A city's buildings department cleans the hard floors of its libraries, clinics and schools with too few night staff. It needs a compact commercial floor-cleaning robot that sweeps up litter, vacuums dust, scrubs with water and leaves the floor dry, among furniture and people. It buys by tender. Its own caretakers do the daily care without tools, and its workshop keeps the robots for years with hand tools. The robot must stop on touching someone and have an emergency stop. It returns to docks that the department already owns. Price counts, but so does upkeep: this is a mid-priced machine.

The maker builds small electric service machines. It has no welding shop, and final assembly is by hand. Tooling must pay for itself at the volume below.

| Need | Target or limit |
|---|---|
| Volume | 4,000 a year |
| Size over everything, handle stowed | 650 long, 600 wide, 700 high (mm) |
| Full turn on the spot | in a 900 mm aisle |
| Mass, empty | 55 kg at most |
| Scrubbed width | 300 mm at least |
| Dried width | 400 mm at least |
| Clean water | 10 L at least |
| Waste water held | 10 L at least |
| Scrubbing time | 4 h at 230 W, from 24 V |
| Travel speed | 0.7 m/s at least |
| Ramps, full of water, not cleaning | 1 in 12 |
| Lifting one end by hand | 800 N |
| Water from outside | IPX3 spray |
| Safety | IEC 63327 |
| Dock | two sprung contacts, 60 mm between centres, 255 mm above the floor; 29.4 V, 25 A |

# The design

**Turning in the aisle**

I budget 48 kg empty. With 11.5 kg of water the robot weighs 59.5 × 9.81 = 584 N. A ramp of 1 in 12 asks for 584 / 12 = 49 N of push.

The aisle settles the running gear. Two driven wheels with a caster in front turn the robot about the middle of its axle. A brush at the right front corner reaches out to the skirting, 215 mm across its tufts, and its tips are the farthest point, 392 mm from the turning centre. The robot therefore turns in 784 mm. An axle 126 mm farther back would leave more room for tanks, but the circle would grow to 1,003 mm. So the axle stays near the middle.

Each wheel is a 140 mm hub motor rated at 5 N m. The pair push with 2 × 5 / 0.07 = 143 N. While scrubbing, the tools press on the floor with about 94 N; at a friction of 0.6 they drag with 56 N. No gearbox is needed. Top speed is 11.4 rad/s × 0.07 m = 0.8 m/s. Spring-applied brakes of 8 N m hold the robot when power goes.

A wheel carries about 200 N, doubled at a door threshold, 26 mm outside its bracket. The 4 mm bracket has 33 mm of net width at the axle hole, so it sees 400 × 26 / 88 = 118 MPa. S355 steel yields at three times that.

**Sweeping and scrubbing in one pass**

A 300 mm disc brush would scrub well. But there are only 234 mm between nose and tyres, and 292 mm between the wheel brackets. It also pushes litter about. I choose cylindrical rollers. A 330 mm bristle roller runs ahead of the wheels and throws litter forward into a tray. A 244 mm microfibre roller follows between the wheels.

Each has a 60 W brushless motor and a 12 to 36 tooth belt: 800 rpm and 0.68 N m. If they share 60 N of floor force equally, each needs 30 × 0.6 × 0.024 = 0.43 N m. If one takes it all it needs 0.86 N m, above the rating but below the 1.8 N m peak. The share has to be measured, and a motor that stays above its rating enlarged. Floor and belt load the 6001 bearings with about 60 + 106 N, far below their 2,400 N or so; I take them for their seals and the 12 mm shaft. The side brush has a worm gearmotor of 0.5 N m, which leaves 4.7 N of drag at the tips. That needs a trial.

Rollers and drying blades must lift for travel and follow the floor at work. A self-locking screw jack, rated at 200 N, lifts each by 30 mm. Each jack hangs on springs with 16 mm of float, so the brush deck can follow 5 mm down and 11 mm up. Two 10 mm stainless rods guide each lift.

The drying blades are natural rubber, 2 mm thick, on a curved frame of glass-filled nylon. They span 2 × 301 × sin 51° = 468 mm, wider than the scrubbed strip, so that water is caught in turns. The frame hangs on two thumb screws in slots that open forward, so it can slip off backward when it catches.

**Water that moves while the robot works**

Clean water becomes waste water, so the weight shifts during a round. The clean tank stands ahead of the axle, wrapped round the battery, and the waste tub stands almost over the axle. The tank's hollow shape suits rotational moulding in HDPE. Moulding it in two injected halves would need two large tools and a watertight joint.

The waste tub slides out through the right side, behind a magnetic door. Cross walls limit its depth and the suction hoses limit its length. It holds about 7.9 L, and 7.2 L at the level sensor. A bay deep enough for 10 L would push the dust box into the back wall. As drawn, that costs an extra emptying; step 2 below is meant to bring the tub to the 10 L asked for.

With the tub full and the clean tank empty, I estimate that the robot would rear at about 10° uphill. Two sprung rollers, 126 mm behind the axle and 4 mm above the floor, catch it after 1.8°.

One 150 W blower serves both jobs. A changeover valve sends dry air through a fleece bag, or wet air from the tub past it. A relief valve limits suction to 8 kPa. That still puts 0.008 × 294 × 246 = 579 N on the tub's long wall, so the wall is fluted.

**A frame without welds**

A welded tube frame is out, and it would still need plates for every unit. The frame is laser-cut, folded sheet: a 3 mm S355 base plate, two cross walls and an aluminium shelf for the electronics, screwed into pressed-in nuts. Folding asks for an inside radius equal to the thickness, and for holes kept off the bends.

The covers are ABS and PC-ABS, injection moulded with mostly 3 mm walls and about 1° of draft. Formed sheet would have cheaper tools, but no bosses, and each cover would need trimming by hand. The brush hoods are extruded aluminium, because the main one's section can hold tray, lip slots and water channel.

The handle is a 20 × 3 mm aluminium tube. Opened to 150°, it takes the lift 228 mm from its stop pins: 200 × 228 / 597 = 76 MPa in each leg. Each 10 mm stop pin sees 200 × 260 / 32 = 1,625 N, which over its 28 mm span makes 116 MPa. The moment at the frame, 400 N × 163 mm = 65 N m a side, would bend the sheet, so a 16 mm square post behind each bracket leads it to base plate and shelf. A post sees at most 65,200 / 512 = 127 MPa.

The lift pulls each bracket's lower screw with 400 × 149 / 42 = 1,419 N. A 2 mm bracket would see about 700 MPa there and bend. At 4 mm it sees 1,419 × 24 / 4 / 47 = 181 MPa, and its stainless steel takes 210. The four screws pass through the plastic rear shell in steel sleeves, so the shell can't creep and loosen them.

**Eyes, power and wiring**

A lidar stands on top in a die-cast cage. A depth camera looks down from the shoulder, and line lidars look out through the bumper. The bumper gives 3 mm and trips optical switches. The stop button cuts wheels and cleaning while the computer stays on.

The battery is a bought 24 V, 40 Ah lithium iron phosphate pack. Nickel-plated brass plates meet the dock. Two cable trunks run behind the left panel to the shelf; leads to the lifts have slack loops, and their suction hoses stretch.

**Building and servicing it**

Wheels, guide rods and jacks go onto the base plate first, then battery, front shell, nose and clean tank. The cross walls follow with blower, valve and dust box, then the electronics. Brush deck and squeegee come up from below. Back, handle, head and side covers close the robot, and the side brush goes on last.

For service, two screws free the head, which slides out of keyholes. The main roller comes out once the magnetic left skirt, the litter tray and two thumb screws are off. The second lies between the wheels, so the robot must be tilted to change it. A stand rated for 100 kg, not in the model yet, is to come with the robot; it must lock the robot, emptied of water, in the tilted position before anyone reaches underneath. What it takes hold of is still open: step 3 below.

**The brief, line by line**

- Size: met. 579 × 517 × 633 mm of 650 × 600 × 700, with the brush. Step 2 makes it 629 mm long, with 21 mm left for the back strip.
- Aisle: met, 784 mm of 900. Step 2 moves the brush 50 mm forward, which makes it 2 × (√(165² + 282²) + 215 / 2) = 868 mm; to be tried with the brush turning.
- Mass: met on the budget, 48 of 55 kg; to be weighed.
- Scrubbed and dried width: met, 324 mm of bristle against 300, and 468 mm against 400; how dry the floor is left must be tried.
- Clean water: met, 11.5 L against 10.
- Waste water: missed, 7.2 L against 10.
- Scrubbing time: to be tested. 24 × 40 / 230 = 4.2 h leaves little for an ageing battery. The blower at full power, with rollers and wheels at the scrubbing loads above, takes 150 + 72 + 45 = 267 W even before the motors' losses, so that must come down or the battery grow.
- Speed: met, 0.8 m/s against 0.7.
- Ramp: the motors have the push; grip on wet floors and rearing are to be tested.
- Lift: to be tested at 800 N, since the handle's brackets then reach 181 of their 210 MPa and its pivot pins, which should be thicker, 733 × 5.5 / 21.2 = 190.
- IPX3 and IEC 63327: to be tested, with a membrane added behind the speaker's holes. The emergency stop is drawn; its circuit's reliability has to be worked out. Stopping on touch: missed at the sides and back, since only the bumper, at the nose, senses it. At the nose it is open too, since the bumper gives 3 mm and a stop from full speed takes at least 51 mm.
- Dock: met in position; the plates lie 27 mm inside the backs of guard and handle, and the back strip adds its thickness to that, so the contacts' reach is to be tested, as is heating at 25 A. The battery's maker must agree to 29.4 / 8 = 3.68 V a cell, above the usual 3.65.
- Volume: the processes suit 4,000 a year, but whether the tools pay for themselves has to be worked out. Price: not costed.
- Upkeep: tub, bag, tray and main roller come out without tools; the second roller waits for step 3. Motors, jacks and boards unscrew; their life isn't shown and needs endurance runs.

One more weak spot: if the brush deck snagged at peak wheel torque, 371 N would reach its two guide rods. At their threaded ends that would be 186 × 147 / 85 = 320 MPa, too much for soft stainless. The wheel driver must therefore hold the torque to its rated value whenever the deck is down, which isn't set up yet: 143 / 2 × 147 / 85 = 124 MPa, of about 205. A snag at full speed also brings the robot's own 59.5 × 0.8² / 2 = 19 J onto the rods, which spring back from only 237 × 0.0013 / 2 = 0.15 J. Before release the deck needs a mounting that gives way, and a trial must show whether it rides over floor edges.

**What to do next**

The model that follows has none of these changes yet. All hold up its release: 1 and 3 for safety, 2 because the covers' tools depend on it.

1. Fit touch-sensing strips along both sides and the back, which stop the wheels as the bumper does. Work out how their leads reach the skirts and the door, which lift off, and how far strips and bumper must give before the robot stands still: from full speed, at the wheels' peak push, that takes 19 / 371 = 0.051 m, and at the rated push, with the deck down, up to 19 / 143 = 0.13 m. Where they can't give so much, the lidars must slow the robot before it touches anyone.
2. Lengthen the body by 50 mm ahead of the axle, since weight behind it makes the robot rear sooner, and deepen the tub forward as much: 7.2 + 2.84 × 2.25 × 0.5 = 10.4 L. Work out the rearing angle again, and measure the fill at which the level sensor trips.
3. Settle where the stand takes hold of the frame, which has no place for it yet, and try it with the robot tilted.

design.py (build123d, millimetres) builds the pieces and their assembly, and ends with product, the parts list, where each made piece names the folder of its shop programs. Its other words: bodies: what moves as one, the first standing still; joins: how the copies of a body hold; joints: a tree, each at 0 in the pose drawn; stops: copies that meet at the end of a range; couples: gears, screws, belts and cables; followers: pushed along until they touch; rolls: how it runs on the floor; springs: their two ends; cables: drawn only; order: each copy with the way it comes from, and how far; show: about six seconds of the product at work; along: threaded on before the wire is fixed; in_place: wound, tied or threaded where it sits; yearly: how many are made in a year; spec: the ratings, loads, sizes and flows of such a product; drives: what moves each axis; tools: tool points with their payload. Part 1 of 5:

FILE: design.py
"""Compact floor-cleaning robot: sweeps, vacuums and scrubs. The nose points to -y, the robot's left is +x."""

import math
from functools import cache
from itertools import accumulate

from build123d import *


X, Y, Z = Vector(1, 0, 0), Vector(0, 1, 0), Vector(0, 0, 1)
CUT, KEEP = Mode.SUBTRACT, Mode.INTERSECT
SIDES = (1, -1)
FAR = 700

# ---------------------------------------------------------------- shop sizes
WALL, DRAFT = 3, 1
SHEET = 3  # frame sheet; also its inside bend radius
CORNER = 2 * SHEET
FLANGE, FLANGE_HOLE = 24, 16  # from the outside of the bend
CLEAR = {3: 3.4, 4: 4.5, 5: 5.5, 6: 6.6}
CLINCH = {3: (4.2, 6.3, 1.5), 5: (6.4, 8.7, 2)}  # hole, body, height
BOSS_D, PILOT_D, TAPPING_CLEAR = 8, 2.8, 3.9  # for 3.5 thread-forming screws
MAGNET_D, MAGNET_T, PEG_D = 10, 3, 4
GLUE = 0.1

# ---------------------------------------------------------------- skin
# Plans are the left halves of closed B-spline control polygons, nose first.
DECK_PLAN = [(36, -221), (95, -211), (132, -187), (148, -125), (159, -25), (163, 71), (151, 145), (108, 194), (44, 216)]
SEAM_PLAN = [(46, -234), (115, -221), (170, -195), (185, -131), (198, -26), (204, 77), (194, 164), (143, 228), (55, 260)]
FOOT_PLAN = [(44, -231), (129, -224), (183, -197), (200, -130), (210, -27), (211, 77), (202, 162), (149, 230), (54, 262)]
BAND_PLAN = [(51, -265), (136, -255), (204, -225), (212, -141), (215, -25), (218, 77), (210, 168), (155, 238), (57, 272)]
FOOT_Z, SEAM_Z, SEAM_SLOPE = 131, 459.5, 0.25  # the shoulder's seam rises toward the back
DECK_Z, DECK_TILT = 549.5, 9.25
DECK = Pos(0, 0, DECK_Z) * Rot(DECK_TILT, 0, 0)  # frame of the head: z = 0 is the top of the deck
FLARE_NOSE = (0, 0.03, 0.065, 0.1, 0.145, 0.2, 0.28, 0.4, 0.6, 0.84, 1)  # how far the shoulder has spread, deck to seam
FLARE_TAIL = (0, 0.04, 0.09, 0.16, 0.25, 0.36, 0.5, 0.65, 0.8, 0.92, 1)
SEAM_GAP, RIM, EDGE_BREAK = 0.6, 5, 1  # a flat rim runs round the shoulder's foot
BROW_LINE = [(-270, -15), (-215, -17), (-120, -23), (0, -34), (70, -42), (100, -53), (130, -84)]  # seam under the top cover: y, z in the head's frame
BROW_SCREWS = [(s * x, y, z) for s in SIDES for x, y, z in ((132, -140, -23), (148, 10, -36.5))]
BROW_TAB = (14, 2.5)
SHELL_END = -26
WEAVE_PITCH, WEAVE_W, WEAVE_DEEP = 12, 3.4, 0.2  # ribs at 45 degrees round the front shell, measured upright; their fine cross grain is etched in the mould
SHELL_SCREWS_LOW, SHELL_SCREWS_HIGH = (70, 137), (143, 394)  # x, z
PANEL_Y, PANEL_FOOT, PANEL_PROUD, PANEL_EDGE, PANEL_R = (-30, 121), 32, 8, 4.5, 8
BEVEL_LOW, BEVEL_HIGH, BEVEL_FRONT = 18, 26, 30
STRIP_Y, STRIP_Z, STRIP_SLANT = (3, 24), (168, 431), 7
FLAP_Y, FLAP_Z, FLAP_TURN, FLAP_R, FLAP_OPEN = (31, 115), (408, 438), 2, 6, 94
FLAP_HEEL, FLAP_PUSH = 55, 4  # degrees; the heel clears a 24 mm hose socket, and a push lets the latch go
LATCH_AT, LATCH_D, LATCH_STROKE, STRIKE = (92, 415), 9, (-1.2, 5), (9, 0.5)
DIMPLE_Y, DIMPLE_Z = (0, 20), (445, 451)
FLAP_HALF, FLAP_PIN_HOLE = (FLAP_Y[1] - FLAP_Y[0]) / 2 - 0.8, 2.95
POCKET_X, POCKET_WALL, FILL_AT, FILL_D = 183, 2.5, (48, 421), 12
NOTCH_Z = (290, 326)
PANEL_SCREWS_Z = (230, 365)
DOOR_MAGNETS = [(-8, 134), (92, 134), (104, 468)]  # y, z
DOOR_CONTACT, DOOR_CONTACT_D, DOOR_CONTACT_T = (82, 467), 12, 5  # feeds the door's light, and parts when the door comes off
BACK_Y, BACK_HALF, BACK_TOP = 243, 102, 500  # the recess that the handle folds into
LIP_Z, LIP_OUT, BAND_TOP, BAND_WALL = (34, 53), 5, 106, 2.6
COVE = ((0.25, 107.5), (0.45, 110), (0.63, 114), (0.79, 119), (0.91, 125), (1, FOOT_Z))  # share of the way from band to shell, z
BUMPER_END, BUMPER_TRAVEL = -215, 3
WINDOW_Z, WINDOW_HALF, SIDE_WINDOW_X, PANES_X = (59, 93), 26, (97, 186), ((100, 140), (152, 183))
LATCH_Y, SKIRT_MAGNETS = (-192, -164), [(-178, 74), (-61, 96), (-38.5, 63)]
GUARD_HALF, GUARD_Z, GUARD_R, GUARD_CENTRE, GUARD_LEDGE = 245, (35, 124), 345, -73, 36
GUARD_SCREWS, GUARD_POST = [(s * x, y) for s in SIDES for x, y in ((179, 146), (98, 217))], 15

# ---------------------------------------------------------------- head, in its own frame
SCREEN, SCREEN_Y, LCD = (188, 114), -96, (166, 100, 7)  # 7 inch, active area 154 x 86
SLOT, SLOT_Y, SLOT_DEEP, KEY_X, KEY_D = (104, 36), 26, 14, 30, 16
STOP_AT, STOP_HOLE, POWER_AT, POWER_HOLE, POWER_BEZEL = (-87, 147), 22.3, (87, 150), 19.2, 26  # 22 and 19 mm panel holes
LIDAR_Y, LIDAR_Z, LIDAR_D, LIDAR_PITCH = 150, 581, 47, 26
LIDAR = Pos(0, LIDAR_Y, LIDAR_Z)
CAGE_BASE, CAGE_WAIST, CAGE_CAP, CAGE_SILL, CAGE_EAVE, CAGE_TOP, CAGE_THREAD = 75, 70, 62, 7, 41, 52, 8.5
CAGE_SCREWS = [(s * 34, y) for s in SIDES for y in (138, 156)]
EYE_HALF, EYE_Z, EYE_WALL = (73.4, 74.2), (-78.5, -17), 2
EYE_ROOF = ((-214, -20), (-186, -50))  # the slope that the camera looks down through
LAMP_Y, LAMP_LEAD = -220, (34, -206)
LENS_X, LENS_D, LENS_WINDOW = 56, 15, (32, 13)
VOICE_AT, VOICE_D, VOICE_PITCH, VOICE_ROWS = (80, -25), 2.4, (6.6, 4.4), (4, 7, 8, 9, 8, 7, 4)
SHELF_Z = -72
HEAD_SCREWS = [(s * x, y) for s in SIDES for x, y in ((122, -8), (84, 80))]  # their heads slide back into keyholes
KEYHOLE, HEAD_SLIDE, STUD_PLAY = 7.5, 8, 0.2
HEAD_LOCKS, LOCK_FLOOR = [(s * 78, 214) for s in SIDES], 2.5  # two screws, driven from outside, keep the head there

# ---------------------------------------------------------------- frame
BASE_Z = 150
BASE_TOP = BASE_Z + SHEET
BASE_PLAN = [(100, -210), (150, -203), (178, -176), (191, -130), (195, -80), (195, 140), (165, 195), (110, 228), (90, 234)]
BASE_FRONT, BASE_SIDE, BASE_BACK = BASE_PLAN[0][1] - CORNER, BASE_PLAN[4][0] + CORNER, BACK_Y - WALL
RAIL_Y, RAIL_DEEP, RUN_OUT_D = (SKIRT_MAGNETS[1][0] - 10, 112), 28, 40  # side flanges lead the wheels' torque forward, and end in a round run-out
BULKHEAD_Y, BULKHEAD_HALF = (-34, 122), 184  # their outer faces
PANEL_SCREWS = [(y, z) for y in (BULKHEAD_Y[0] + FLANGE_HOLE, BULKHEAD_Y[1] - FLANGE_HOLE) for z in PANEL_SCREWS_Z]
NOSE_Z, NOSE_T, NOSE_Y, NOSE_SIDE = 56, 4, (-219, -154), 190
NOSE_TOP = NOSE_Z + NOSE_T
YOKE_Y = (-186, -163)
BUMPER_PIN, BUMPER_BOSS_Y, STOP_RIB_X, VANE_X, SWITCH_PITCH = (60, 80), -244, 36, 84, 20
PIN_SLOT = (13, 8.3)  # each pin's tail runs in the back wall, 62 behind its bush
SPRING_D, SPRING_WIRE, SPRING_L = 11, 0.8, NOSE_Y[0] - 1 - BUMPER_BOSS_Y
HANDLE_Y, HANDLE_Z, HANDLE_X, HANDLE_L, HANDLE_D, HANDLE_R, HANDLE_OPEN = 262, 455, 80, 260, 20, 45, 150
SADDLE_D, SADDLE_T, DISC, DISC_FREE = 15, 1.5, (7.2, 14, 0.35), 0.8  # disc springs, squeezed to 0.5, press saddle washers on the tube with 120 N, so the handle stays where it is put
HANDLE_END, HANDLE_WALL, PIVOT_HOLE, CLEVIS_T, CLEVIS_HALF, CLEVIS_Z = 10, 3, 6.2, 4, 16, (-26, 44)
STOP_PIN_D, STOP_LEVER, PIN_SEAT = 10, 32, 0.995  # a pressed pin's hole, as a share of the pin
CLEVIS_SCREWS = [(s * HANDLE_X, HANDLE_Z + dz) for s in SIDES for dz in (-18, 24)]
BACK_SCREWS, POST_SCREWS = ([(s * x, 172) for s in SIDES] for x in (55, HANDLE_X))
POST, POST_Z = (16, 16), (162, 490)  # two posts lead the handle's moment into base plate and shelf
CONTACT, CONTACT_X, CONTACT_Z, CONTACT_PITCH, SLEEVE_D, WAVE_T = (40, 60, 1.5), 30, 255, 44, 8, 0.5  # a brass sleeve leads the current through the shell
BEACON_Z, BEACON_D, SENSOR_AT = 330, 12, (24, HANDLE_Z - HANDLE_L)
BULKHEAD_SCREWS = [(x, y) for y in (BULKHEAD_Y[0] + FLANGE_HOLE, BULKHEAD_Y[1] - FLANGE_HOLE) for x in (-130, 0, 90)]
SHELF_HALF, SHELF_SCREWS_X, NUT_ROOM = 150, (-105, 105), 7.5
NOSE_HALF, NOSE_STUDS = 150, [(s * x, -140) for s in SIDES for x in (128.5, 90)]
BATTERY, BATTERY_Y = (250, 79, 262), -170.5  # 8 LiFePO4 cells, 24 V 40 Ah
BATTERY_TOP, BATTERY_PLUG = BASE_TOP + BATTERY[2], (-88, -195)
BATTERY_SCREWS = [(s * 90, y) for y in (-199, -179) for s in SIDES]  # reached through the nose bracket; with head and yoke off, the battery lifts out
YOKE_SCREWS = [(s * 95, -173) for s in SIDES]

# ---------------------------------------------------------------- running gear
TRACK, WHEEL_D, WHEEL_W, AXLE_Y, AXLE_D, AXLE_FLATS, AXLE_L = 348, 140, 40, 34, 12, 10, 21
AXLE_Z, BRACKET_X, BRACKET_T, BRACKET_Y = WHEEL_D / 2, 150, 4, (17, 77)
BRACKET_SCREWS = [(169, 27), (169, 67), (185, 47)]
CASTER_Y, CASTER_TRAIL, CASTER_D, CASTER_W, CASTER_PITCH = -188, 15, 40, 42, 32
TIP_AT, TIP_D, TIP_W, TIP_CLEAR, TIP_STROKE, TIP_STEM = [(s * 138, 160) for s in SIDES], 36, 18, 4, 20, 10  # anti-tip rollers; they give way at the foot of a ramp
TIP_Z, TIP_SEAT, TIP_GUIDE, TIP_SPRING = TIP_CLEAR + TIP_D / 2, 46, 40, (19, 1.8)  # each spring holds 55 N
TIP_SPRING_L = BASE_Z - TIP_GUIDE - TIP_SEAT
BRUSH_AT, TUFTS, TUFT_ROOT, TUFT_D, TUFT_FIRST = (-165, -198), 12, (24, 27), 4.5, 25
TUFT_DROP, TUFT_L, TUFT_SET, TUFT_TIP = 21, 85, 16, 3.6  # degrees below level; the floor bends each tuft up by 7 mm; they end 4 mm short, clear of the main roller
SOCKET_DEEP = 15  # each tuft's drilled socket
BRUSH_SCREWS = [(dx, s * 9) for dx in (-9, 18) for s in SIDES]
SCANNER_X, SCANNER, SCANNER_Z, EDGE_AT, EDGE_TURN = (-118, 0, 118), (34, 16, 32), 77, (-157, -222), -22

# ---------------------------------------------------------------- brush deck, with z = 0 under the rollers
LIFT, OVERTRAVEL, FLOAT = 30, (5, 8), 16  # brush deck, squeegee: past the floor a jack lifts itself against its springs, so its tool follows the floor, with about 60 and 34 N
BRUSH_DECK = Pos(0, 0, LIFT)  # drawn lifted
ROLLER_D, ROLLER_Y, ROLLER_L, END_FLOAT = 48, (-70, -12), (330, 244), 1
ROLLER_Z, HOOD_Z, HOOD_WALL, TRAY_ROOF = ROLLER_D / 2, 54, 2.5, 87
THROW_ROOF, THROW_RAMP = 62.5, ((-41, 37), (-56, 60))  # the main roller carries the litter up the ramp and throws it forward under the roof, into the tray
HOOD_HALF = [length / 2 + 2 for length in ROLLER_L]
HOOD_Y = (-143, -93, -38.5, 16)  # nose, step, between the rollers, tail
HOOD_SCREWS = [[(-43, 49.5), (-138, 92.5), (-98, 92.5)], [(-34, 49.5), (11.5, 49.5)]]  # an idler plate has a peg at the first and thumb screws at the others
LIP_SLOT, LIP_NECK, LIP_WALL, LIP_T = (4.2, 2.6), 2.3, 1.7, 2  # T-slots for the rubber lips that close the hood to the floor
SCOOP_AT, SCOOP_TIP, APRON_AT, APRON_TIP = (HOOD_Y[2] - HOOD_WALL / 2, 6), (-47, 1), (-101, 21), (-99, 3)  # y, z of each slot's mouth and of each lip's edge
APRON_X = (-105, HOOD_HALF[0])  # the side brush feeds in beside it
GALLERY, GALLERY_D, DRIP_PITCH, FEED_X, FEED_Z = (-88, 65), 5.2, 50, 75, 73  # the pump is pulsed, so that all holes drip alike
GALLERY_SEAT, GALLERY_SEAT_L = 6, 12  # drilled round at each end for a plug
PLATE_T, PLATE_FOOT, BEARING, BEARING_SEAT = 3.5, 3, (12, 28, 8), 28.02  # stainless 6001-2RS, bonded into a bored seat
BELT_SPAN, PULLEY_D, BELT_W, BELT_T, PULLEY_OUT, BELT_TAKE_UP = 66.5, (33.62, 10.7), 9, 1.3, 11, 2  # HTD 3M, 36 and 12 teeth, 207 long
PULLEY_W, MOTOR_HUB, SHAFT_FLAT = BELT_W + 2, (14, 6), 0.5
SET_SEAT, SEAT_D, SEAT_DEEP = 1, 4.2, 0.65  # a set screw's tip goes 1 into a drilled dimple
COVER_R, COVER_WALL, COVER_DEEP, COVER_BOSS, COVER_SCREWS = (19.2, 10), 1.6, 21, 12.5, (28, 46)  # the belt's cover; its screws stand inside the belt, so far over the roller
MOTOR_Z, MOTOR_D, MOTOR_L, MOTOR_PCD = ROLLER_Z + BELT_SPAN, 42, 65, 34
PLUG_D, PLUG_L, PLUG_PIN, DRIVE_PIN_D, PULLEY_BORE = 16, 20, 8, 4, 8
TRAY_Y, TRAY_Z, TRAY_SILL, TRAY_WALL = (-140, -96), (27, 84), 40, 1.8  # 0.7 L; it slides on the hood's floor
TRAY_X = (4 - HOOD_HALF[0], HOOD_HALF[0] + PLATE_T + 2)
CATCH, CATCH_T, CATCH_BARB = (7.6, 3), 1.6, 0.6  # two prongs snap through a slot in the drive plate, and let go at about 13 N
DUCT_AT, DUCT_D, SPIGOT_D, HOSE_D, HOSE_BORE, HOSE_R = (-10, -66.5), 22, 25, 30, 23.5, 60  # the rubber stretches 6% over a spigot
CARRIER_SCREWS = [(-40, -43), (40, -43), (-20, 11.5), (20, 11.5)]
LIFT_Y, ROD_X, ROD_D, ROD_THREAD, GUIDE_PITCH, GUIDE_FLANGE, JACK_PITCH, JACK_NECK = (38, 180), 62, 10, (6, 15), 29, 6, 48, 20
CARRIER_TOP = HOOD_Z + SHEET
PAD_D, PAD_T, ROD_WASHER = 30, 3, (6.4, 18, 1.6)  # pads spread a rod's moment into the base plate
ROD_Z = (HOOD_Z - OVERTRAVEL[1], BASE_Z - PAD_T)
FLOAT_PIN_L, JACK_EAR, JACK_MOTOR_Z, FLOAT_SPRING_D = 30, 3, -55, 9
FLOAT_SPRING_L = FLOAT_PIN_L - JACK_EAR

# ---------------------------------------------------------------- squeegee
SQUEEGEE_CENTRE, SQUEEGEE_R, SQUEEGEE_ARC, SQUEEGEE_Z = -40, (281, 299), 51, (14, 38)
BLADE_T, BLADE_H, CLAMP_T, CLAMP_Z = 2, 34, 1.5, (18, 33)
BLADE_BOLTS, BLADE_BOLT_Z, BLADE_NOTCHES, NOTCH = (-45, -27, -9, 9, 27, 45), 26, range(-40, 41, 10), (5, 6)
SQUEEGEE_MOUNTS, MOUNT_WALL, APRON_Y = [(s * 52, 213) for s in SIDES], 3, 202  # open slots, on two thumb screws
CARRIER_HALF, JOCKEY_AT, JOCKEY_D, JOCKEY_PIN = ROD_X + 15, (203, 17), 30, 12  # two wheels take the load once the blades have folded by 2 mm
SUCTION_PAD = 27  # the elbow seats on it
SUCTION_Y, ELBOW_RISE, ELBOW_REACH, ELBOW_TURN = SQUEEGEE_CENTRE + sum(SQUEEGEE_R) / 2, 35, 26, -15

# ---------------------------------------------------------------- water and air
TANK_Y, TANK_WALL, TANK_TAPER, TANK_R = (-160, -36), 2.5, 18, 9
TANK_FACE = [(202, BASE_TOP), (192, 420), (168, 460), (150, 500)]  # its back; 11.5 L up to the overflow
TANK_BEADS = [(s * 68, TANK_Y[1] + 26) for s in SIDES]
TANK_OUTLET, TANK_INLET, FITTING_D = (-40, -54), (164, 418), 12
OVERFLOW_AT, OVERFLOW_Z, OVERFLOW_D = (105, -65), 493, 19  # also the tank's vent
PROBE_AT = (60, -95)
TUB_X, TUB_Y, TUB_Z, TUB_WALL, TUB_R, RUNNERS_Y = (-194, 100), (-23, 111.5), (162, 408), 3, 10, (-8.5, 96.5)
FLUTES_X, FLUTE, FLUTE_TOP, FLUTE_DRAFT = (-120, -47, 26), (13, 12.5), 394, 0.55  # they stiffen the long walls against the suction
GRIP_DEEP, GRIP_Y, GRIP_LIP, LEVEL_AT = (23, 15), (11, 77), 14, (-140, 390)  # a grip under each end of the rim; the outer has a lip to draw the tub by
FOAM_T, FOAM_GAP, LID_WALL, LID_TOP, PORT_Z, PORT_Y = 3, 2, 2.2, 450, 432, (5, 80)  # foam seals are squeezed by a third
LID_SEAT, PORT_D, COLLAR_X = TUB_Z[1] + FOAM_GAP, 30, TUB_X[1] + 2  # each port has a lip grommet, which a tapered spigot finds
WELL_X, WELL_W, FLOAT_X = (48, 94), 36, 65  # the float shut-off closes this well round the outlet
BOX_HALF, BOX_Y, BOX_Z, BOX_WALL, BOX_FLANGE = (174, 160), (BULKHEAD_Y[1] + FOAM_GAP, 200), (186, 458), 3.5, 15  # 6.2 L
BOX_SCREWS, BOX_HOLE = [(s * 110, z) for s in SIDES for z in (BOX_Z[0] - 9, BOX_Z[1] + 9)], 4  # wide holes take up the moulding's shrinkage
HATCH_X, HATCH_Z, HATCH_SEAL_T, HATCH_GRIP = (-148, 84), (202, 440), 1.5, (-120, 16, 40, 12)  # grip: x, and each finger well's width, height and depth
HATCH_RIBS, BOX_RIBS = (-80, -20, 40), (-100, -35, 35, 100)
HATCH_Y = BULKHEAD_Y[1] - SHEET - HATCH_SEAL_T
AIR_X, BLOWER_Z, BLOWER_D, BLOWER_L, BLOWER_PITCH, INTAKE_D = 143, 310, 80, 70, 60, 40
WET_PORT_Z, VALVE_SCREWS = PORT_Z - 40, [(s * 14.5, -20.5) for s in SIDES]  # wet air passes the bag by; the bag is taken out for scrubbing
RELIEF_AT, RELIEF_D, EXHAUST_AT = (114, 215), 20, (AIR_X, 100)  # the relief valve holds tub and box to 8 kPa
FILTER_X, FILTER_HALF, BAG_Y, BAG_X = 101, 62, 163, 84  # the filter's end and the bag's collar lie in the hatch
WET_RISER, DRY_RISER, CLIP_Z, BEND_LEG, BEND_R = (120, 76), (130, 8), 404, 32, 14
WET_LOW, DRY_LOW, VALVE_INLET_Y = 108, 122, 31
PUMP_AT, PUMP_PITCH, TAP_AT, TAP_PITCH = (-95, 78), 78, (45, 74), 36

# ---------------------------------------------------------------- electronics on the shelf, in the head's frame
STANDOFF, BOARD_R = 5, 3
CONTROL_AT, CONTROL, POWER_BOARD_AT, POWER_BOARD, BOARD_T, BOARD_INSET = (52, 22), (116, 80), (-62, 22), (100, 80), 1.6, 4.5
COMPUTER_AT, COMPUTER, DRIVER_AT, DRIVER = (0, 172), (100, 76, 26), (0, 97), (120, 56, 28)
LEDGE, SPEAKER_AT, TRUNKS, TRUNK_D = (20, 7), (136, 104), [(177, 2), (174, 106)], 24
CABLE_CLIPS = [(174, -122, 0), (112, 110, 90), (-50, 111, 90)]  # x, y, turn; under the base plate
CONTROL_SOCKETS = {  # x, y on the board, and the turn of the pin row
    "supply": (-38, 32, 0), "driver": (-20, 34, 0), "computer": (-8, 34, 0), "blower": (5, 32, 0), "second roller": (22, 32, 0), "main roller": (39, 32, 0),
    "side brush": (44, -35, 0), "deck jack": (33, -35, 0), "squeegee jack": (22, -35, 0), "pump": (11, -35, 0), "water valve": (0, -35, 0), "air valve": (-11, -35, 0),
    "left light": (-22, -35, 0), "right light": (-33, -35, 0), "lamp": (-44, -35, 0),
    "lidars": (53, -22, 90), "left bumper": (53, -10, 90), "right bumper": (53, 1, 90), "handle": (53, 12, 90), "dock": (53, 23, 90),
    "left key": (-53, -12, 90), "right key": (-53, 0, 90), "waste level": (-53, 11, 90), "clean level": (-53, 22, 90)}
POWER_SOCKETS = {"battery": (-30, -32, 0), "wheels": (28, 32, 180), "control": (38.5, 18, 180), "computer": (-30, 33, 0), "stop": (-8, 34, 0)}


# ================================================================ features
def block(x, y, z, mode=Mode.ADD):
    """A box between two values on each axis."""
    with Locations((min(x), min(y), min(z))):
        Box(abs(x[1] - x[0]), abs(y[1] - y[0]), abs(z[1] - z[0]), align=Align.MIN, mode=mode)


def posts(places, way, d, length, draft=0, mode=Mode.ADD):
    """Round posts, d across where they start, that widen by the draft as they run along way."""
    with Locations(*[Plane(tuple(p), z_dir=way) for p in places]):
        foot = (Align.CENTER, Align.CENTER, Align.MIN)
        if draft:
            Cone(d / 2, d / 2 + length * math.tan(math.radians(draft)), length, align=foot, mode=mode)
        else:
            Cylinder(d / 2, length, align=foot, mode=mode)


def holes(places, way, d, depth, draft=0):
    posts(places, way, d, depth, draft, CUT)


def shape(plane, corners, radius=0):
    """A sketch of one polygon, its corners rounded."""
    area = sum(a[0] * b[1] - b[0] * a[1] for a, b in zip(corners, corners[1:] + corners[:1]))
    with BuildSketch(plane) as s:
        Polygon(*(corners if area > 0 else corners[::-1]), align=None)
        if radius:
            fillet(s.vertices(), radius)
    return s.sketch


def rounded(plane, u, v, radius):
    return shape(plane, [(u[0], v[0]), (u[1], v[0]), (u[1], v[1]), (u[0], v[1])], radius)


def both(half):
    """A symmetric outline from its +x half."""
    return half + [(-x, y) for x, y in half[::-1]]


def about(middle, size):
    return middle - size / 2, middle + size / 2


def grown(span, by):
    return min(span) - by, max(span) + by


def at_x(x):
    return Plane.YZ.offset(x)


def at_y(y):
    """Sketch plane with x and z as drawn; it extrudes toward -y."""
    return Plane.XZ.offset(-y)


def at_z(z):
    return Plane.XY.offset(z)


def flange(a, b, out, up, leg, t=SHEET, angle=90):
    """A bend and its leg on the sheet's edge a to b. The edge is on the face that looks up, the way that it folds; the inside radius is t."""
    a, b, turn = Vector(a), Vector(b), math.radians(angle)
    at = lambda r, share: (r * math.sin(turn * share), t - r * math.cos(turn * share))
    tip = lambda r: (at(r, 1)[0] + (leg - 2 * t) * math.cos(turn), at(r, 1)[1] + (leg - 2 * t) * math.sin(turn))
    with BuildSketch(Plane(a, x_dir=out, z_dir=out.cross(up))) as s:
        with BuildLine():
            for r in (t, 2 * t):
                ThreePointArc(at(r, 0), at(r, 0.5), at(r, 1))
            Polyline(at(t, 1), tip(t), tip(2 * t), at(2 * t, 1))
            Line(at(t, 0), at(2 * t, 0))
        make_face()
    extrude(s.sketch, amount=(b - a).length, dir=(b - a).normalized())


def hose(points, d, bore, radius):
    """A tube along a path with round corners."""
    with BuildLine() as path:
        FilletPolyline(*points, radius=radius)
    with BuildSketch(Plane(points[0], z_dir=Vector(points[1]) - Vector(points[0]))) as s:
        Circle(d / 2)
        Circle(bore / 2, mode=CUT)
    sweep(s.sketch, path.wire())


def turned(profile, mode=Mode.ADD):
    """A profile of (radius, z) turned about z."""
    revolve(shape(Plane.XZ, profile), Axis.Z, mode=mode)


def on(point, way):
    """The place of a part whose own z points along way."""
    return Location(Plane(tuple(point), z_dir=way))


# ================================================================ skin
def outline(plan):
    """Points round a plan, each with its outward normal."""
    c, out = both(plan), []
    for i in range(len(c)):
        four = [c[(i + k - 1) % len(c)] for k in range(4)]
        for t in (0, 1 / 3, 2 / 3):
            weights = ((1 - t) ** 3, 3 * t**3 - 6 * t * t + 4, -3 * t**3 + 3 * t * t + 3 * t + 1, t**3)
            rates = (-((1 - t) ** 2), 3 * t * t - 4 * t, -3 * t * t + 2 * t + 1, t * t)
            x, y, dx, dy = (sum(w * p[k] for w, p in zip(ws, four)) / 6 for ws in (weights, rates) for k in (0, 1))
            out.append((Vector(x, y), Vector(dy, -dx).normalized()))
    return out


def ring(points, z, slope=0):
    """A smooth closed curve through points, in two halves, laid on a plane that rises along y."""
    n = len(points)
    spot = lambda k: Vector(points[k % n].X, points[k % n].Y, z + slope * points[k % n].Y)
    way = lambda k: ((spot(k + 1) - spot(k - 1)) * 8 - spot(k + 2) + spot(k - 2)) / 12
    spans = (range(n // 2 + 1), range(n // 2, n + 1))
    return Wire([Edge.make_spline([spot(k) for k in s], [way(s[0]), way(s[-1])], parameters=list(s), scale=False) for s in spans])


def blend(a, b, shares):
    return [(p[0] + (q[0] - p[0]) * t, p[1] + (q[1] - p[1]) * t) for p, q, t in zip(a, b, shares)]


def plan_ring(plan, z, inset=0, slope=0):
    return ring([p - n * inset for p, n in outline(plan)], z, slope)


def seam_z(y):
    return SEAM_Z + SEAM_SLOPE * y


def wall_plan(z, slope=0):
    """The body's plan where a plane cuts its straight sides."""
    shares = [(z + slope * a[1] - FOOT_Z) / (seam_z(b[1]) - FOOT_Z - slope * (b[1] - a[1])) for a, b in zip(FOOT_PLAN, SEAM_PLAN)]
    return blend(FOOT_PLAN, SEAM_PLAN, shares)


def wall_ring(z, inset, slope=0):
    return plan_ring(wall_plan(z, slope), z, inset, slope)


def wall_x(y, z):
    """Half the body's width there."""
    left = sorted((p.Y, p.X) for p, _ in outline(wall_plan(z)) if p.X > 1)
    (y0, x0), (y1, x1) = next(pair for pair in zip(left, left[1:]) if pair[1][0] > y)
    return x0 + (x1 - x0) * (y - y0) / (y1 - y0)


@cache
def barrel(inset, past=0):
    """The body between cove and shoulder."""
    return Solid.make_loft([wall_ring(FOOT_Z + SEAM_GAP - past, inset), wall_ring(SEAM_Z - SEAM_GAP + past, inset, SEAM_SLOPE)], ruled=True)


@cache
def cloak(inset, past=1):
    """The raised surface of side panels and back, bevelled above and below."""
    rows = [(PANEL_FOOT - past - 1, PANEL_EDGE - 0.3 * past, 0), (PANEL_FOOT + BEVEL_LOW, PANEL_PROUD, 0),
            (SEAM_Z - BEVEL_HIGH, PANEL_PROUD, SEAM_SLOPE), (SEAM_Z + past, 1 - 0.3 * past, SEAM_SLOPE)]
    return Solid.make_loft([wall_ring(z, inset - proud, slope) for z, proud, slope in rows], ruled=True)


def panel_bevel(inset):
    """What the bevel along a side panel's front edge takes off."""
    y, high = PANEL_Y[0], seam_z(PANEL_Y[0])
    low, top = Vector(wall_x(y, FOOT_Z) + PANEL_EDGE, y, FOOT_Z), Vector(wall_x(y, high) + PANEL_EDGE, y, high)
    back = Vector(wall_x(y + BEVEL_FRONT, FOOT_Z) + PANEL_PROUD, y + BEVEL_FRONT, FOOT_Z)
    face = Plane(low, x_dir=top - low, z_dir=(back - low).cross(top - low)).offset(-inset)
    return Solid.make_box(FAR, 200, 80, Plane(face.from_local_coords((-200, -100, 0)), face.x_dir, face.z_dir))


@cache
def panel_body(inset, past=1):
    return cloak(inset, past).cut(panel_bevel(inset))


def back_recess(inset):
    """The handle's recess, or the room round it."""
    y, grow = BACK_Y - inset, inset * 0.8
    ends = [[(s * (BACK_HALF + grow + wide), y + deep, z) for s, z in ((1, 0), (-1, 0), (-1, BACK_TOP + grow + wide / 4), (1, BACK_TOP + grow + wide / 4))] for deep, wide in ((0, 0), (50, 20))]
    return Solid.make_loft([Wire.make_polygon(e) for e in ends], ruled=True)


@cache
def back_body(inset, past=1):
    return cloak(inset, past).cut(back_recess(inset))


def head_seam():
    """Height and slope of the seam's plane in the head's frame."""
    a, b = (in_head((0, y, seam_z(y))) for y in (0, 100))
    slope = (b.Z - a.Z) / (b.Y - a.Y)
    return a.Z - slope * a.Y, slope


def in_head(point):
    return Plane(DECK).to_local_coords(Vector(point))


def head_point(x, y, z):
    return Plane(DECK).from_local_coords((x, y, z))


@cache
def head_body(inset):
    """The shoulder, flaring from deck to rim. With an inset it runs on past the seam."""
    low, slope = head_seam()
    seam = [tuple(in_head((x, y, seam_z(y))))[:2] for x, y in SEAM_PLAN]
    tailward = [min(max((y + 150) / 250, 0), 1) for _, y in DECK_PLAN]
    grid = [outline(blend(DECK_PLAN, seam, [a + (b - a) * t for t in tailward])) for a, b in zip(FLARE_NOSE, FLARE_TAIL)]
    planes = [(-WALL + (low + RIM + WALL) * k / 10, slope * k / 10) for k in range(len(grid))]
    rings = []
    for k, row in enumerate(grid):
        i, j = max(k - 1, 0), min(k + 1, len(grid) - 1)
        leans = [(b - a).dot(n) / (planes[j][0] - planes[i][0] + (planes[j][1] - planes[i][1]) * p.Y) for (p, n), (a, _), (b, _) in zip(row, grid[i], grid[j])]
        rings.append(ring([p - n * inset * math.hypot(1, lean) for (p, n), lean in zip(row, leans)], *planes[k]))
    foot = plan_ring(seam, low - inset, inset - 0.15, slope)
    lofts = Shell.make_loft(rings), Shell.make_loft([rings[-1], foot], ruled=True)
    return Solid(Shell([Face(rings[0]), *[face for part in lofts for face in part.faces()], Face(foot)])).fix()


@cache
def head_room(inset):
    return head_body(inset).cut(Solid.make_box(FAR, FAR, 20, Plane((-FAR / 2, -FAR / 2, -WALL - inset))))


def apron_rings(inset):
    """Rings of lip and sensor band, and of the cove over them; the inset moves them in and down."""
    lay = lambda share, z, more=0: plan_ring(blend(BAND_PLAN, FOOT_PLAN, [share] * 9), z, inset + more)
    foot = [lay(0, LIP_Z[0], -LIP_OUT)] if inset else [lay(0, LIP_Z[0], EDGE_BREAK - LIP_OUT), lay(0, LIP_Z[0] + 2 * EDGE_BREAK, -LIP_OUT)]
    band = [*foot, lay(0, LIP_Z[1] - inset * 0.8, -LIP_OUT), lay(0, LIP_Z[1] + 2 - inset * 0.8), lay(0, BAND_TOP - inset * 0.9)]
    return band, [lay(share, z - inset * (1 - share**3)) for share, z in COVE]


def plan_prism(plan, inset, z):
    return Solid.extrude(Face(plan_ring(plan, z[0], inset)), Z * (z[1] - z[0]))


@cache
def apron_shell():
    """The hoop that bumper and skirts are cut from."""
    (band, cove), (band_in, cove_in) = apron_rings(0), apron_rings(BAND_WALL)
    straight = [cove[0], *band[::-1], *band_in, cove_in[0]], [cove[-1], cove_in[-1]]
    lofts = [Shell.make_loft(rings, ruled=True) for rings in straight] + [Shell.make_loft(rings) for rings in (cove, cove_in)]
    hoop = Solid(Shell([face for part in lofts for face in part.faces()]))
    return hoop.fix()


def guard_body(inset):
    """The squeegee guard's outside, or the room in it."""
    with BuildPart() as p:
        with BuildSketch(at_z(GUARD_Z[0] - inset)) as s:
            with Locations((0, GUARD_CENTRE)):
                Circle(GUARD_R - inset)
            with Locations((0, PANEL_Y[1] + SEAM_GAP + inset)):
                Rectangle(2 * (GUARD_HALF - inset), FAR, align=(Align.CENTER, Align.MIN), mode=KEEP)
            fillet(s.vertices().group_by(Axis.Y)[0], 22 - inset)
            fillet(s.vertices().group_by(Axis.Y)[-1], 36 - inset)
        extrude(amount=GUARD_Z[1] - GUARD_Z[0], taper=1.5)
        if inset < WALL:
            fillet(p.edges().group_by(Axis.Z)[-1], WALL - inset)
    return p.part


def strip_outline(grow):
    (y0, y1), (z0, z1) = grown(STRIP_Y, grow), grown(STRIP_Z, grow)
    return [(y0, z0), (y1, z0 + STRIP_SLANT), (y1, z1 + STRIP_SLANT), (y0, z1)]


def strip_plane(side):
    """The middle plane of a light strip, with y and z as drawn."""
    y = sum(STRIP_Y) / 2
    x0, x1 = (wall_x(y, z) + PANEL_PROUD - WALL / 2 - 0.3 for z in STRIP_Z)
    lean = (x1 - x0) / (STRIP_Z[1] - STRIP_Z[0])
    return Plane((side * (x0 - lean * STRIP_Z[0]), 0, 0), x_dir=Y, z_dir=(1, 0, -side * lean))


def flap_place():
    """The flap's hinge line is its y axis."""
    y, z = sum(FLAP_Y) / 2, FLAP_Z[1] - FLAP_R - 0.4
    return Pos(wall_x(y, z) + PANEL_PROUD - FLAP_R - 1, y, z) * Rot(0, 0, FLAP_TURN)


def strike_place():
    """On the flap's back, before the latch; z points into the pocket."""
    hinge = Plane(flap_place())
    return flap_place() * on((FLAP_R - 2.5, LATCH_AT[0] - hinge.origin.Y, LATCH_AT[1] - hinge.origin.Z), -X)


def latch_reach():
    """From the pocket's floor to the strike."""
    return strike_place().position.X - STRIKE[1] - POCKET_X - 0.04


def voice_holes():
    y, z = VOICE_AT
    return [(y + (i - (n - 1) / 2) * VOICE_PITCH[0], z + (k - 3) * VOICE_PITCH[1]) for k, n in enumerate(VOICE_ROWS) for i in range(n)]


def eye_outline(inset, up=0):
    """The camera opening from the front."""
    half = [(EYE_HALF[0] - inset, EYE_Z[0] + inset), (EYE_HALF[1] - inset, EYE_Z[1] - inset + up)]
    return both(half)


def eye_body(inset):
    """The camera recess from outside, or the room in it."""
    (y0, z0), (y1, z1) = EYE_ROOF
    back = (EYE_WALL - inset) * 1.4
    with BuildPart() as p:
        extrude(shape(at_y(-238 - inset), eye_outline(GLUE + inset), 3.5 - inset), amount=-80, taper=0.6)
        extrude(shape(at_x(0), [(y0 + back - 14, z0 + 15), (y1 + back, z1), (y1 + 6 + back, -90), (0, -90), (0, z0 + 15)]), amount=100, both=True, mode=CUT)
    return p.part


def above_brow(lift):
    """All that lies above the seam between top cover and shoulder."""
    with BuildPart() as p:
        with BuildSketch(Plane.YZ):
            with BuildLine():
                seam = Spline(*[(y + lift, z + lift) for y, z in BROW_LINE])
                Polyline(seam @ 1, (140, -150), (400, -150), (400, 100), ((seam @ 0).X, 100), seam @ 0)
            make_face()
        extrude(amount=300, both=True)
    return p.part


@cache
def head_shell():
    return head_body(0).cut(head_room(WALL))


def camera_plane():
    """The back of the recess's sloping roof; z points into the head."""
    (y0, z0), (y1, z1) = EYE_ROOF
    return Plane((0, (y0 + y1) / 2 + EYE_WALL * 1.4, (z0 + z1) / 2), x_dir=X, z_dir=(0, z0 + 15 - z1, y1 - y0 + 14))


def deck_top():
    """The deck's top face, seen from the lidar."""
    return Plane(LIDAR.inverse() * DECK)


def square_loft(rows):
    """Rounded squares (side, corner radius, z), one over the other."""
    return Solid.make_loft([rounded(at_z(z), about(0, a), about(0, a), r).face().outer_wire() for a, r, z in rows], ruled=True)


def cage_room(inset):
    room = square_loft([(CAGE_WAIST - 2 * inset + 2.5, 12 - inset, -30), (CAGE_WAIST - 2 * inset, 12 - inset, CAGE_SILL - 2), (CAGE_CAP - 2 * inset + 1, 12 - inset, CAGE_TOP - inset * 0.7)])
    return room.fillet(1.2, room.edges().group_by(Axis.Z)[-1])


def cage_window(turn):
    with BuildPart() as p:
        extrude(shape(at_y(25.5), both([(26.5, CAGE_SILL), (23.5, CAGE_EAVE)]), 1), amount=-60, taper=-2)
    return p.part.rotate(Axis.Z, turn)


def magnet_posts(places, way, reach):
    """Cored posts with a magnet's pocket in the tip, and a locating peg beside each of the first two."""
    posts(places, way, MAGNET_D + 3.2, reach, DRAFT)
    posts([Vector(p) + Y * 12 - way * 2.5 for p in places[:2]], way, PEG_D - 0.4, reach + 2.5, 0.6)
    holes(places, way, MAGNET_D - 0.8, reach + 1, -0.6)
    holes(places, way, MAGNET_D + 2 * GLUE, MAGNET_T, -DRAFT)


# ================================================================ covers
def make_top_deck():
    pad = Plane(DECK.inverse() * LIDAR)
    with BuildPart() as p:
        add(Solid.make_loft([plan_ring(DECK_PLAN, z, inset) for z, inset in ((-WALL, 0), (-EDGE_BREAK, 0), (0, EDGE_BREAK))], ruled=True))
        extrude(rounded(at_z(0), grown(about(0, SCREEN[0]), 0.3), grown(about(SCREEN_Y, SCREEN[1]), 0.3), 2), amount=-WALL, mode=CUT)
        for grow, deep, mode in ((2.5, SLOT_DEEP + 2.5, Mode.ADD), (0, SLOT_DEEP, CUT)):  # grip slot
            with BuildSketch(Plane.XY):
                with Locations((0, SLOT_Y)):
                    SlotOverall(SLOT[0] + 2 * grow, SLOT[1] + 2 * grow)
            extrude(amount=-deep, taper=5, mode=mode)
        with BuildSketch(Plane.XY):
            with Locations((0, SLOT_Y)):
                SlotOverall(SLOT[0] + 2 * EDGE_BREAK, SLOT[1] + 2 * EDGE_BREAK)
        extrude(amount=-2 * EDGE_BREAK, taper=45, mode=CUT)
        holes([(s * KEY_X, SLOT_Y, 0) for s in SIDES], -Z, KEY_D + 0.2, 20)
        holes([(*STOP_AT, 0)], -Z, STOP_HOLE, WALL)
        holes([(*POWER_AT, 0)], -Z, POWER_BEZEL + 1, WALL)
        holes([(x, y, 0) for x, y in CAGE_SCREWS], -Z, CLEAR[3], WALL)
        for inset, low, mode in ((0, 0, Mode.ADD), (2.5, -WALL, CUT)):  # level pad for the lidar
            with BuildPart(mode=mode):
                posts([(0, pad.origin.Y, low)], Z, LIDAR_D + 4 - 2 * inset, 20, -2)
                split(bisect_by=pad.offset(-inset), keep=Keep.BOTTOM)
        holes([pad.from_local_coords((s * LIDAR_PITCH / 2, 0, 1)) for s in SIDES], -Z, 4, 6)
        holes([(0, pad.origin.Y - 12, 15)], -Z, 9, 15)
    return p.part


def make_shoulder():
    with BuildPart() as tabs:
        for x, y, z in BROW_SCREWS:
            for start, top in ((-7, z), (5, z + 5)):
                block((x + math.copysign(1, x) * start, x + math.copysign(40, x)), about(y, BROW_TAB[0]), (z - BROW_TAB[1], top))
        add(head_body(1.5), mode=KEEP)
    with BuildPart() as p:
        add(head_shell())
        add(tabs.part)
        add(above_brow(-0.2), mode=CUT)
        extrude(shape(at_y(-250), eye_outline(0, 8), 3.5), amount=-50, mode=CUT)
        holes(BROW_SCREWS, -Z, TAPPING_CLEAR, WALL)
    return p.part


def make_top_cover():
    with BuildPart() as wells:
        posts(lifted(HEAD_LOCKS, SHELF_Z), Z, 11.5, 60, DRAFT)
        add(head_body(1.5), mode=KEEP)
    with BuildPart() as p:
        add(head_shell())
        add(above_brow(0.2), mode=KEEP)
        add(wells.part)
        holes(lifted(HEAD_LOCKS, SHELF_Z + LOCK_FLOOR), Z, 7, 60, DRAFT)
        holes(lifted(HEAD_LOCKS, SHELF_Z), Z, CLEAR[3], LOCK_FLOOR)
        for x, y, z in BROW_SCREWS:
            posts([(x, y, z)], Z, BOSS_D, -z - WALL - 1, 0.6)
        holes(BROW_SCREWS, Z, PILOT_D + 0.1, 12, -0.5)
        holes([(x, y, z + 12) for x, y, z in BROW_SCREWS], Z, 4, 40, DRAFT)
        holes([(140, y, z) for y, z in voice_holes()], X, VOICE_D, 60)
        extrude(rounded(at_z(0), grown(about(0, LCD[0]), 1), grown(about(SCREEN_Y, LCD[1]), 1), 2), amount=-8, mode=CUT)
        extrude(rounded(at_z(0), grown(about(0, SLOT[0]), 3.5), grown(about(SLOT_Y, SLOT[1]), 3.5), 21), amount=-8, mode=CUT)
        holes([(*STOP_AT, 0)], -Z, STOP_HOLE, 8)
        holes([(*POWER_AT, 0)], -Z, POWER_HOLE, 8)
        holes([(0, in_head(LIDAR.position).Y, 0)], -Z, LIDAR_D, 8)
        holes([(x, y, 0) for x, y in CAGE_SCREWS], -Z, CLEAR[3], 8)
        posts([(x, y, SHELF_Z) for x, y in HEAD_SCREWS], Z, BOSS_D, 13, DRAFT)  # legs down to the shelf
        posts([(x, y, SHELF_Z + 12) for x, y in HEAD_SCREWS], Z, 13, -SHELF_Z - 12 - WALL, 1.5)
        holes([(x, y, SHELF_Z + 14) for x, y in HEAD_SCREWS], Z, 9, -SHELF_Z, 1.5)
        holes([(x, y, SHELF_Z) for x, y in HEAD_SCREWS], Z, PILOT_D + 0.1, 14, -0.5)
    return p.part


def make_camera_recess():
    z = (EYE_ROOF[0][1] + EYE_ROOF[1][1]) / 2 + 1
    with BuildPart() as p:
        add(eye_body(0))
        add(eye_body(EYE_WALL), mode=CUT)
        add(head_body(0.4), mode=KEEP)
        holes([(s * LENS_X, -225, z) for s in SIDES], Y, LENS_D, 50, -1)
        extrude(rounded(at_y(-225), about(0, LENS_WINDOW[0]), about(z + 2, LENS_WINDOW[1]), 2), amount=-50, taper=1, mode=CUT)
        holes([(*LAMP_LEAD, EYE_Z[0] + 5)], -Z, 6, 6)
    return p.part


def make_lamp_bar():
    half = EYE_HALF[0] - EYE_WALL - 2
    with BuildPart() as p:
        with BuildSketch():
            with BuildLine():
                front = ThreePointArc((-half, 0), (0, -6), (half, 0))
                back = ThreePointArc((-half, 4), (0, -2), (half, 4))
                Line(front @ 0, back @ 0)
                Line(front @ 1, back @ 1)
            make_face()
        extrude(amount=7, taper=3)
    return p.part


def make_lidar_cage():
    deck = deck_top()
    with BuildPart() as p:
        high = CAGE_TOP - CAGE_SILL + 1
        extrude(rounded(at_z(CAGE_SILL - 1), about(0, CAGE_WAIST), about(0, CAGE_WAIST), 13.5), amount=high, taper=math.degrees(math.atan((CAGE_WAIST - CAGE_CAP) / 2 / high)))
        fillet(p.edges().group_by(Axis.Z)[-1], 1.5)
        add(square_loft([(CAGE_BASE + 1, 15, -20), (CAGE_BASE - 1.5, 14, CAGE_SILL - 3), (CAGE_WAIST, 13.5, CAGE_SILL - 1)]))
        split(bisect_by=deck, keep=Keep.TOP)
        add(cage_room(4.2), mode=CUT)
        add([cage_window(turn) for turn in range(0, 360, 90)], mode=CUT)
        holes([deck.from_local_coords((x, y, 0)) for x, y in CAGE_SCREWS], deck.z_dir, 3, CAGE_THREAD)
    return p.part


def shell_notch():
    """Room for the side panels' top bevel."""
    y = PANEL_Y[0] - 0.3
    with BuildPart() as p:
        extrude(shape(at_x(0), [(y, seam_z(y) - 38), (0, seam_z(y) - 44), (0, seam_z(0) + 2), (y, seam_z(y) + 1)], PANEL_R), amount=FAR, both=True)
    return p.part

def weave():
    """The V grooves between the front shell's diagonal ribs."""
    low, high = ([(p + Z * (z + slope * p.Y), n) for p, n in outline(wall_plan(z, slope))] for z, slope in ((FOOT_Z + SEAM_GAP, 0), (SEAM_Z - SEAM_GAP, SEAM_SLOPE)))
    uprights = [(*low[k], *high[k]) for k in range(-17, 15)]  # from the right side round the nose to the left
    along = [0, *accumulate((b[0] - a[0]).length for a, b in zip(uprights, uprights[1:]))]
    grooves = []
    for start in range(FOOT_Z - round(along[-1]), round(SEAM_Z), WEAVE_PITCH):
        rows = []
        for (a, m, b, n), run in zip(uprights, along):
            share = (start + run - a.Z) / (b.Z - a.Z)
            if -0.3 < share < 1.3:
                at, out, up = a + (b - a) * share, m + (n - m) * share, (b - a).normalized()
                rows.append([at - out * WEAVE_DEEP, *pair(at + out * WEAVE_DEEP, 2 * WEAVE_W, up)])
        if len(rows) > 3:
            rails = [Edge.make_spline(list(rail), parameters=list(range(len(rows)))) for rail in zip(*rows)]
            flanks = [Face.make_surface_from_curves(a, b) for a, b in zip(rails, rails[1:] + rails[:1])]
            grooves.append(Solid(Shell(flanks + [Face(Wire.make_polygon(end)) for end in (rows[0], rows[-1])])).fix())
    return grooves


def make_front_shell():
    with BuildPart() as bosses:
        for (x, z), y in ((SHELL_SCREWS_LOW, BASE_FRONT), (SHELL_SCREWS_HIGH, YOKE_Y[0] - CORNER)):
            posts([(s * x, y, z) for s in SIDES], -Y, BOSS_D, 30, DRAFT)
        add(barrel(1, 5), mode=KEEP)
    with BuildPart() as p:
        add(barrel(0))
        add(barrel(WALL, 5), mode=CUT)
        block((-FAR, FAR), (SHELL_END, FAR), (0, FAR), CUT)
        add(shell_notch(), mode=CUT)
        add(bosses.part)
        for (x, z), y in ((SHELL_SCREWS_LOW, BASE_FRONT), (SHELL_SCREWS_HIGH, YOKE_Y[0] - CORNER)):
            holes([(s * x, y, z) for s in SIDES], -Y, PILOT_D, 10.6)
        add(weave(), mode=CUT)
    return p.part


def panel_blank():
    """What both side panels share, drawn on the left."""
    y0, y1 = PANEL_Y
    with BuildPart() as p:
        with BuildSketch(at_x(150)) as s:
            Polygon((y0, PANEL_FOOT), (y1, PANEL_FOOT), (y1, seam_z(y1) - SEAM_GAP), (y0, seam_z(y0) - SEAM_GAP), align=None)
            fillet(s.vertices().group_by(Axis.X)[0], PANEL_R)
            add(shape(Plane.XY, strip_outline(GLUE), 2), mode=CUT)
        extrude(amount=100)
        add(panel_body(0), mode=KEEP)
        add(panel_body(WALL, 3), mode=CUT)
    return p.part


def flap_pocket(wall):
    """The pocket behind the flap, from its floor outward."""
    lean = 0.4
    with BuildPart() as p:
        extrude(rounded(at_x(POCKET_X - wall), grown(FLAP_Y, wall - lean), grown(FLAP_Z, wall - lean), 1 + wall), amount=40, taper=-1)
    return p.part


def make_left_panel():
    face, hinge = BULKHEAD_HALF + CORNER, Plane(flap_place())
    with BuildPart() as inner:
        posts([(face, y, z) for y, z in PANEL_SCREWS], X, BOSS_D, 40, DRAFT)
        add(flap_pocket(POCKET_WALL))
        add(panel_body(1.5, 3), mode=KEEP)
    with BuildPart() as dimple:
        extrude(rounded(at_x(190), DIMPLE_Y, DIMPLE_Z, 2), amount=40)
        add(panel_body(0.6, 3), mode=CUT)
    with BuildPart() as p:
        add(panel_blank())
        add(inner.part)
        add([flap_pocket(0), dimple.part], mode=CUT)
        for y, z in PANEL_SCREWS:  # cored down to the wall
            holes([(face, y, z)], X, PILOT_D + 0.1, wall_x(y, z) + PANEL_PROUD - face - WALL - (2 if y < 0 else 0.3), -0.5)
        holes([(POCKET_X, *FILL_AT)], -X, FILL_D + 0.2, WALL)
        holes([(POCKET_X, *LATCH_AT)], -X, LATCH_D, WALL)
        holes([hinge.from_local_coords((0, -47, 0))], hinge.y_dir, 3.2, 94)
    return p.part


def door_magnets():
    return [Vector(BASE_SIDE if z < BASE_Z else BULKHEAD_HALF + CORNER, y, z) for y, z in DOOR_MAGNETS]


def make_right_door():
    seat = (BULKHEAD_HALF + CORNER + 2 * DOOR_CONTACT_T, *DOOR_CONTACT)
    with BuildPart() as inner:
        magnet_posts(door_magnets(), X, 30)
        posts([seat], X, DOOR_CONTACT_D - 1, 10, DRAFT)
        holes([seat], X, DOOR_CONTACT_D - 4.6, 10, -DRAFT)
        add(panel_body(1.5, 3), mode=KEEP)
    with BuildPart() as p:
        add(panel_blank())
        add(inner.part)
        extrude(rounded(at_x(190), grown((PANEL_Y[0], PANEL_Y[0]), 5), NOTCH_Z, 3), amount=40, mode=CUT)  # finger notch
        mirror(about=Plane.YZ, mode=Mode.REPLACE)
    return p.part


def make_light_strip():
    with BuildPart() as p:
        extrude(shape(Plane.XY, strip_outline(0), 2), amount=WALL / 2, both=True)
    return p.part


def make_flap():
    half, drop = FLAP_HALF, FLAP_Z[1] - FLAP_Z[0] - FLAP_R - 1.2
    with BuildPart() as p:
        with BuildSketch(Plane.XZ):
            Circle(FLAP_R)
            Circle(FLAP_R - 2.5, mode=CUT)
            Polygon((0, 0), (FLAP_R, 0), (FLAP_R, FLAP_R * math.tan(math.radians(FLAP_HEEL))), align=None, mode=KEEP)
            with Locations((FLAP_R, 0)):
                Rectangle(2.5, drop, align=Align.MAX)
        extrude(amount=half, both=True)
        for s in SIDES:
            with BuildPart():  # lug
                extrude(shape(at_y(s * (half - 2)), [(-3.5, -3), (FLAP_R - 1, -5), (FLAP_R - 1, 0), (3, 4), (0, 4), (-3.5, 2.5)]), amount=3, both=True)
                extrude(rounded(at_x(FLAP_R), about(s * (half - 2.05), 4), (-8, 8), 0), amount=-2 * FLAP_R, taper=DRAFT, mode=KEEP)
            holes([(0, s * half, 0)], -Y * s, FLAP_PIN_HOLE, 4)
    return p.part


def make_rear_shell():
    with BuildPart() as p:
        extrude(shape(at_x(0), [(PANEL_Y[1] + SEAM_GAP, GUARD_Z[1] + SEAM_GAP), (300, GUARD_Z[1] + SEAM_GAP), (300, seam_z(300) - SEAM_GAP), (PANEL_Y[1] + SEAM_GAP, seam_z(PANEL_Y[1] + SEAM_GAP) - SEAM_GAP)]), amount=250, both=True)
        add(back_body(0), mode=KEEP)
        add(back_body(WALL, 3), mode=CUT)
        for places, d in ((contact_screws()[::2], CLEAR[4]), (CLEVIS_SCREWS + contact_screws()[1::2], SLEEVE_D + 0.2), (BACK_SCREWS, CLEAR[3]), (POST_SCREWS, 9)):
            holes([(x, BACK_Y, z) for x, z in places], -Y, d, WALL)
        holes([(0, BACK_Y, BEACON_Z)], -Y, BEACON_D + GLUE, WALL)
    return p.part


def contact_screws():
    return [(s * CONTACT_X, z) for s in SIDES for z in about(CONTACT_Z, CONTACT_PITCH)]


def window_prism(x, grow):
    with BuildPart() as p:
        extrude(rounded(at_y(-200), grown(x, grow), grown(WINDOW_Z, grow), 3 + grow), amount=90)
    return p.part


def make_bumper():
    x, z = BUMPER_PIN
    with BuildPart() as inner:
        posts([(s * x, BUMPER_BOSS_Y, z) for s in SIDES], -Y, 12.5, 25, DRAFT)
        for rib, end, wide, high in ((STOP_RIB_X, BUMPER_TRAVEL, 1.6, 12), (STOP_RIB_X, BUMPER_TRAVEL, 12, 1.6), (VANE_X, 11, 1.6, 12)):  # crossed stops, and the switches' vanes
            for s in SIDES:
                extrude(rounded(at_y(NOSE_Y[0] - end), about(s * rib, wide), about(z, high), 0), amount=50, taper=-0.6)
        add(plan_prism(BAND_PLAN, 1.2, (0, BASE_Z)), mode=KEEP)
        holes([(s * x, BUMPER_BOSS_Y, z) for s in SIDES], -Y, 7, 13)
    with BuildPart() as p:
        add(apron_shell())
        block((-FAR, FAR), (BUMPER_END, FAR), (0, FAR), CUT)
        add([window_prism(span, GLUE) for span in (about(0, 2 * WINDOW_HALF), SIDE_WINDOW_X, [-v for v in SIDE_WINDOW_X])], mode=CUT)
        add(inner.part)
    return p.part


def make_middle_window():
    with BuildPart() as p:
        add(window_prism(about(0, 2 * WINDOW_HALF), 0))
        add(plan_prism(BAND_PLAN, 0.6, (0, BASE_Z)), mode=KEEP)
        add(plan_prism(BAND_PLAN, BAND_WALL + 0.2, (0, BASE_Z)), mode=CUT)
    return p.part


def make_side_window():
    """Symmetric about its middle height, so it serves both sides."""
    with BuildPart() as panes:
        for x in PANES_X:
            extrude(rounded(at_y(-200), x, grown(WINDOW_Z, -2.5), 2), amount=90)
        add(plan_prism(BAND_PLAN, 1.1, (0, BASE_Z)), mode=CUT)
    with BuildPart() as p:
        add(window_prism(SIDE_WINDOW_X, 0))
        add(plan_prism(BAND_PLAN, 0.4, (0, BASE_Z)), mode=KEEP)
        add(plan_prism(BAND_PLAN, BAND_WALL + 0.4, (0, BASE_Z)), mode=CUT)
        add(panes.part, mode=CUT)
    return p.part


def skirt_magnets():
    return [Vector(x, y, z) for x, (y, z) in zip((NOSE_SIDE, BASE_SIDE, BASE_SIDE), SKIRT_MAGNETS)]


@cache
def make_left_skirt():
    with BuildPart() as inner:
        magnet_posts(skirt_magnets(), X, 24)
        add(plan_prism(BAND_PLAN, 1.2, (0, BASE_Z)), mode=KEEP)
    with BuildPart() as dish:  # thumb dish with its grip ribs
        extrude(rounded(at_x(195), LATCH_Y, grown(LIP_Z, -2.5), 2), amount=40)
        for y in (-186, -181, -176):
            block((195, 240), about(y, 2.4), LIP_Z, CUT)
        add(plan_prism(BAND_PLAN, 1.2 - LIP_OUT, (0, BASE_Z)), mode=CUT)
    with BuildPart() as p:
        block((0, FAR), (BUMPER_END + BUMPER_TRAVEL + 0.3, PANEL_Y[0] - 1), (0, FAR))
        add(apron_shell(), mode=KEEP)
        add(dish.part, mode=CUT)
        add(inner.part)
    return p.part


def make_right_skirt():
    with BuildPart() as p:
        add(make_left_skirt())
        mirror(about=Plane.YZ, mode=Mode.REPLACE)
    return p.part


def make_squeegee_guard():
    high = BASE_Z - GUARD_Z[1] + WALL
    with BuildPart() as p:
        add(guard_body(0))
        add(guard_body(WALL), mode=CUT)
        add(plan_prism(FOOT_PLAN, GUARD_LEDGE, (0, BASE_Z)), mode=CUT)
        posts(lifted(GUARD_SCREWS, BASE_Z), -Z, GUARD_POST, high, 3)  # hollow, and screwed from below
        holes(lifted(GUARD_SCREWS, BASE_Z - WALL), -Z, GUARD_POST - 2 * WALL, high, 3)
        holes(lifted(GUARD_SCREWS, BASE_Z), -Z, CLEAR[4], WALL)
    return p.part


# ================================================================ frame
def pair(middle, pitch, way):
    return [Vector(middle) + way * d for d in about(0, pitch)]


def corners(middle, size, inset=0):
    return [(x, y) for x in about(middle[0], size[0] - 2 * inset) for y in about(middle[1], size[1] - 2 * inset)]


def lifted(places, z):
    return [Vector(x, y, z) for x, y in places]
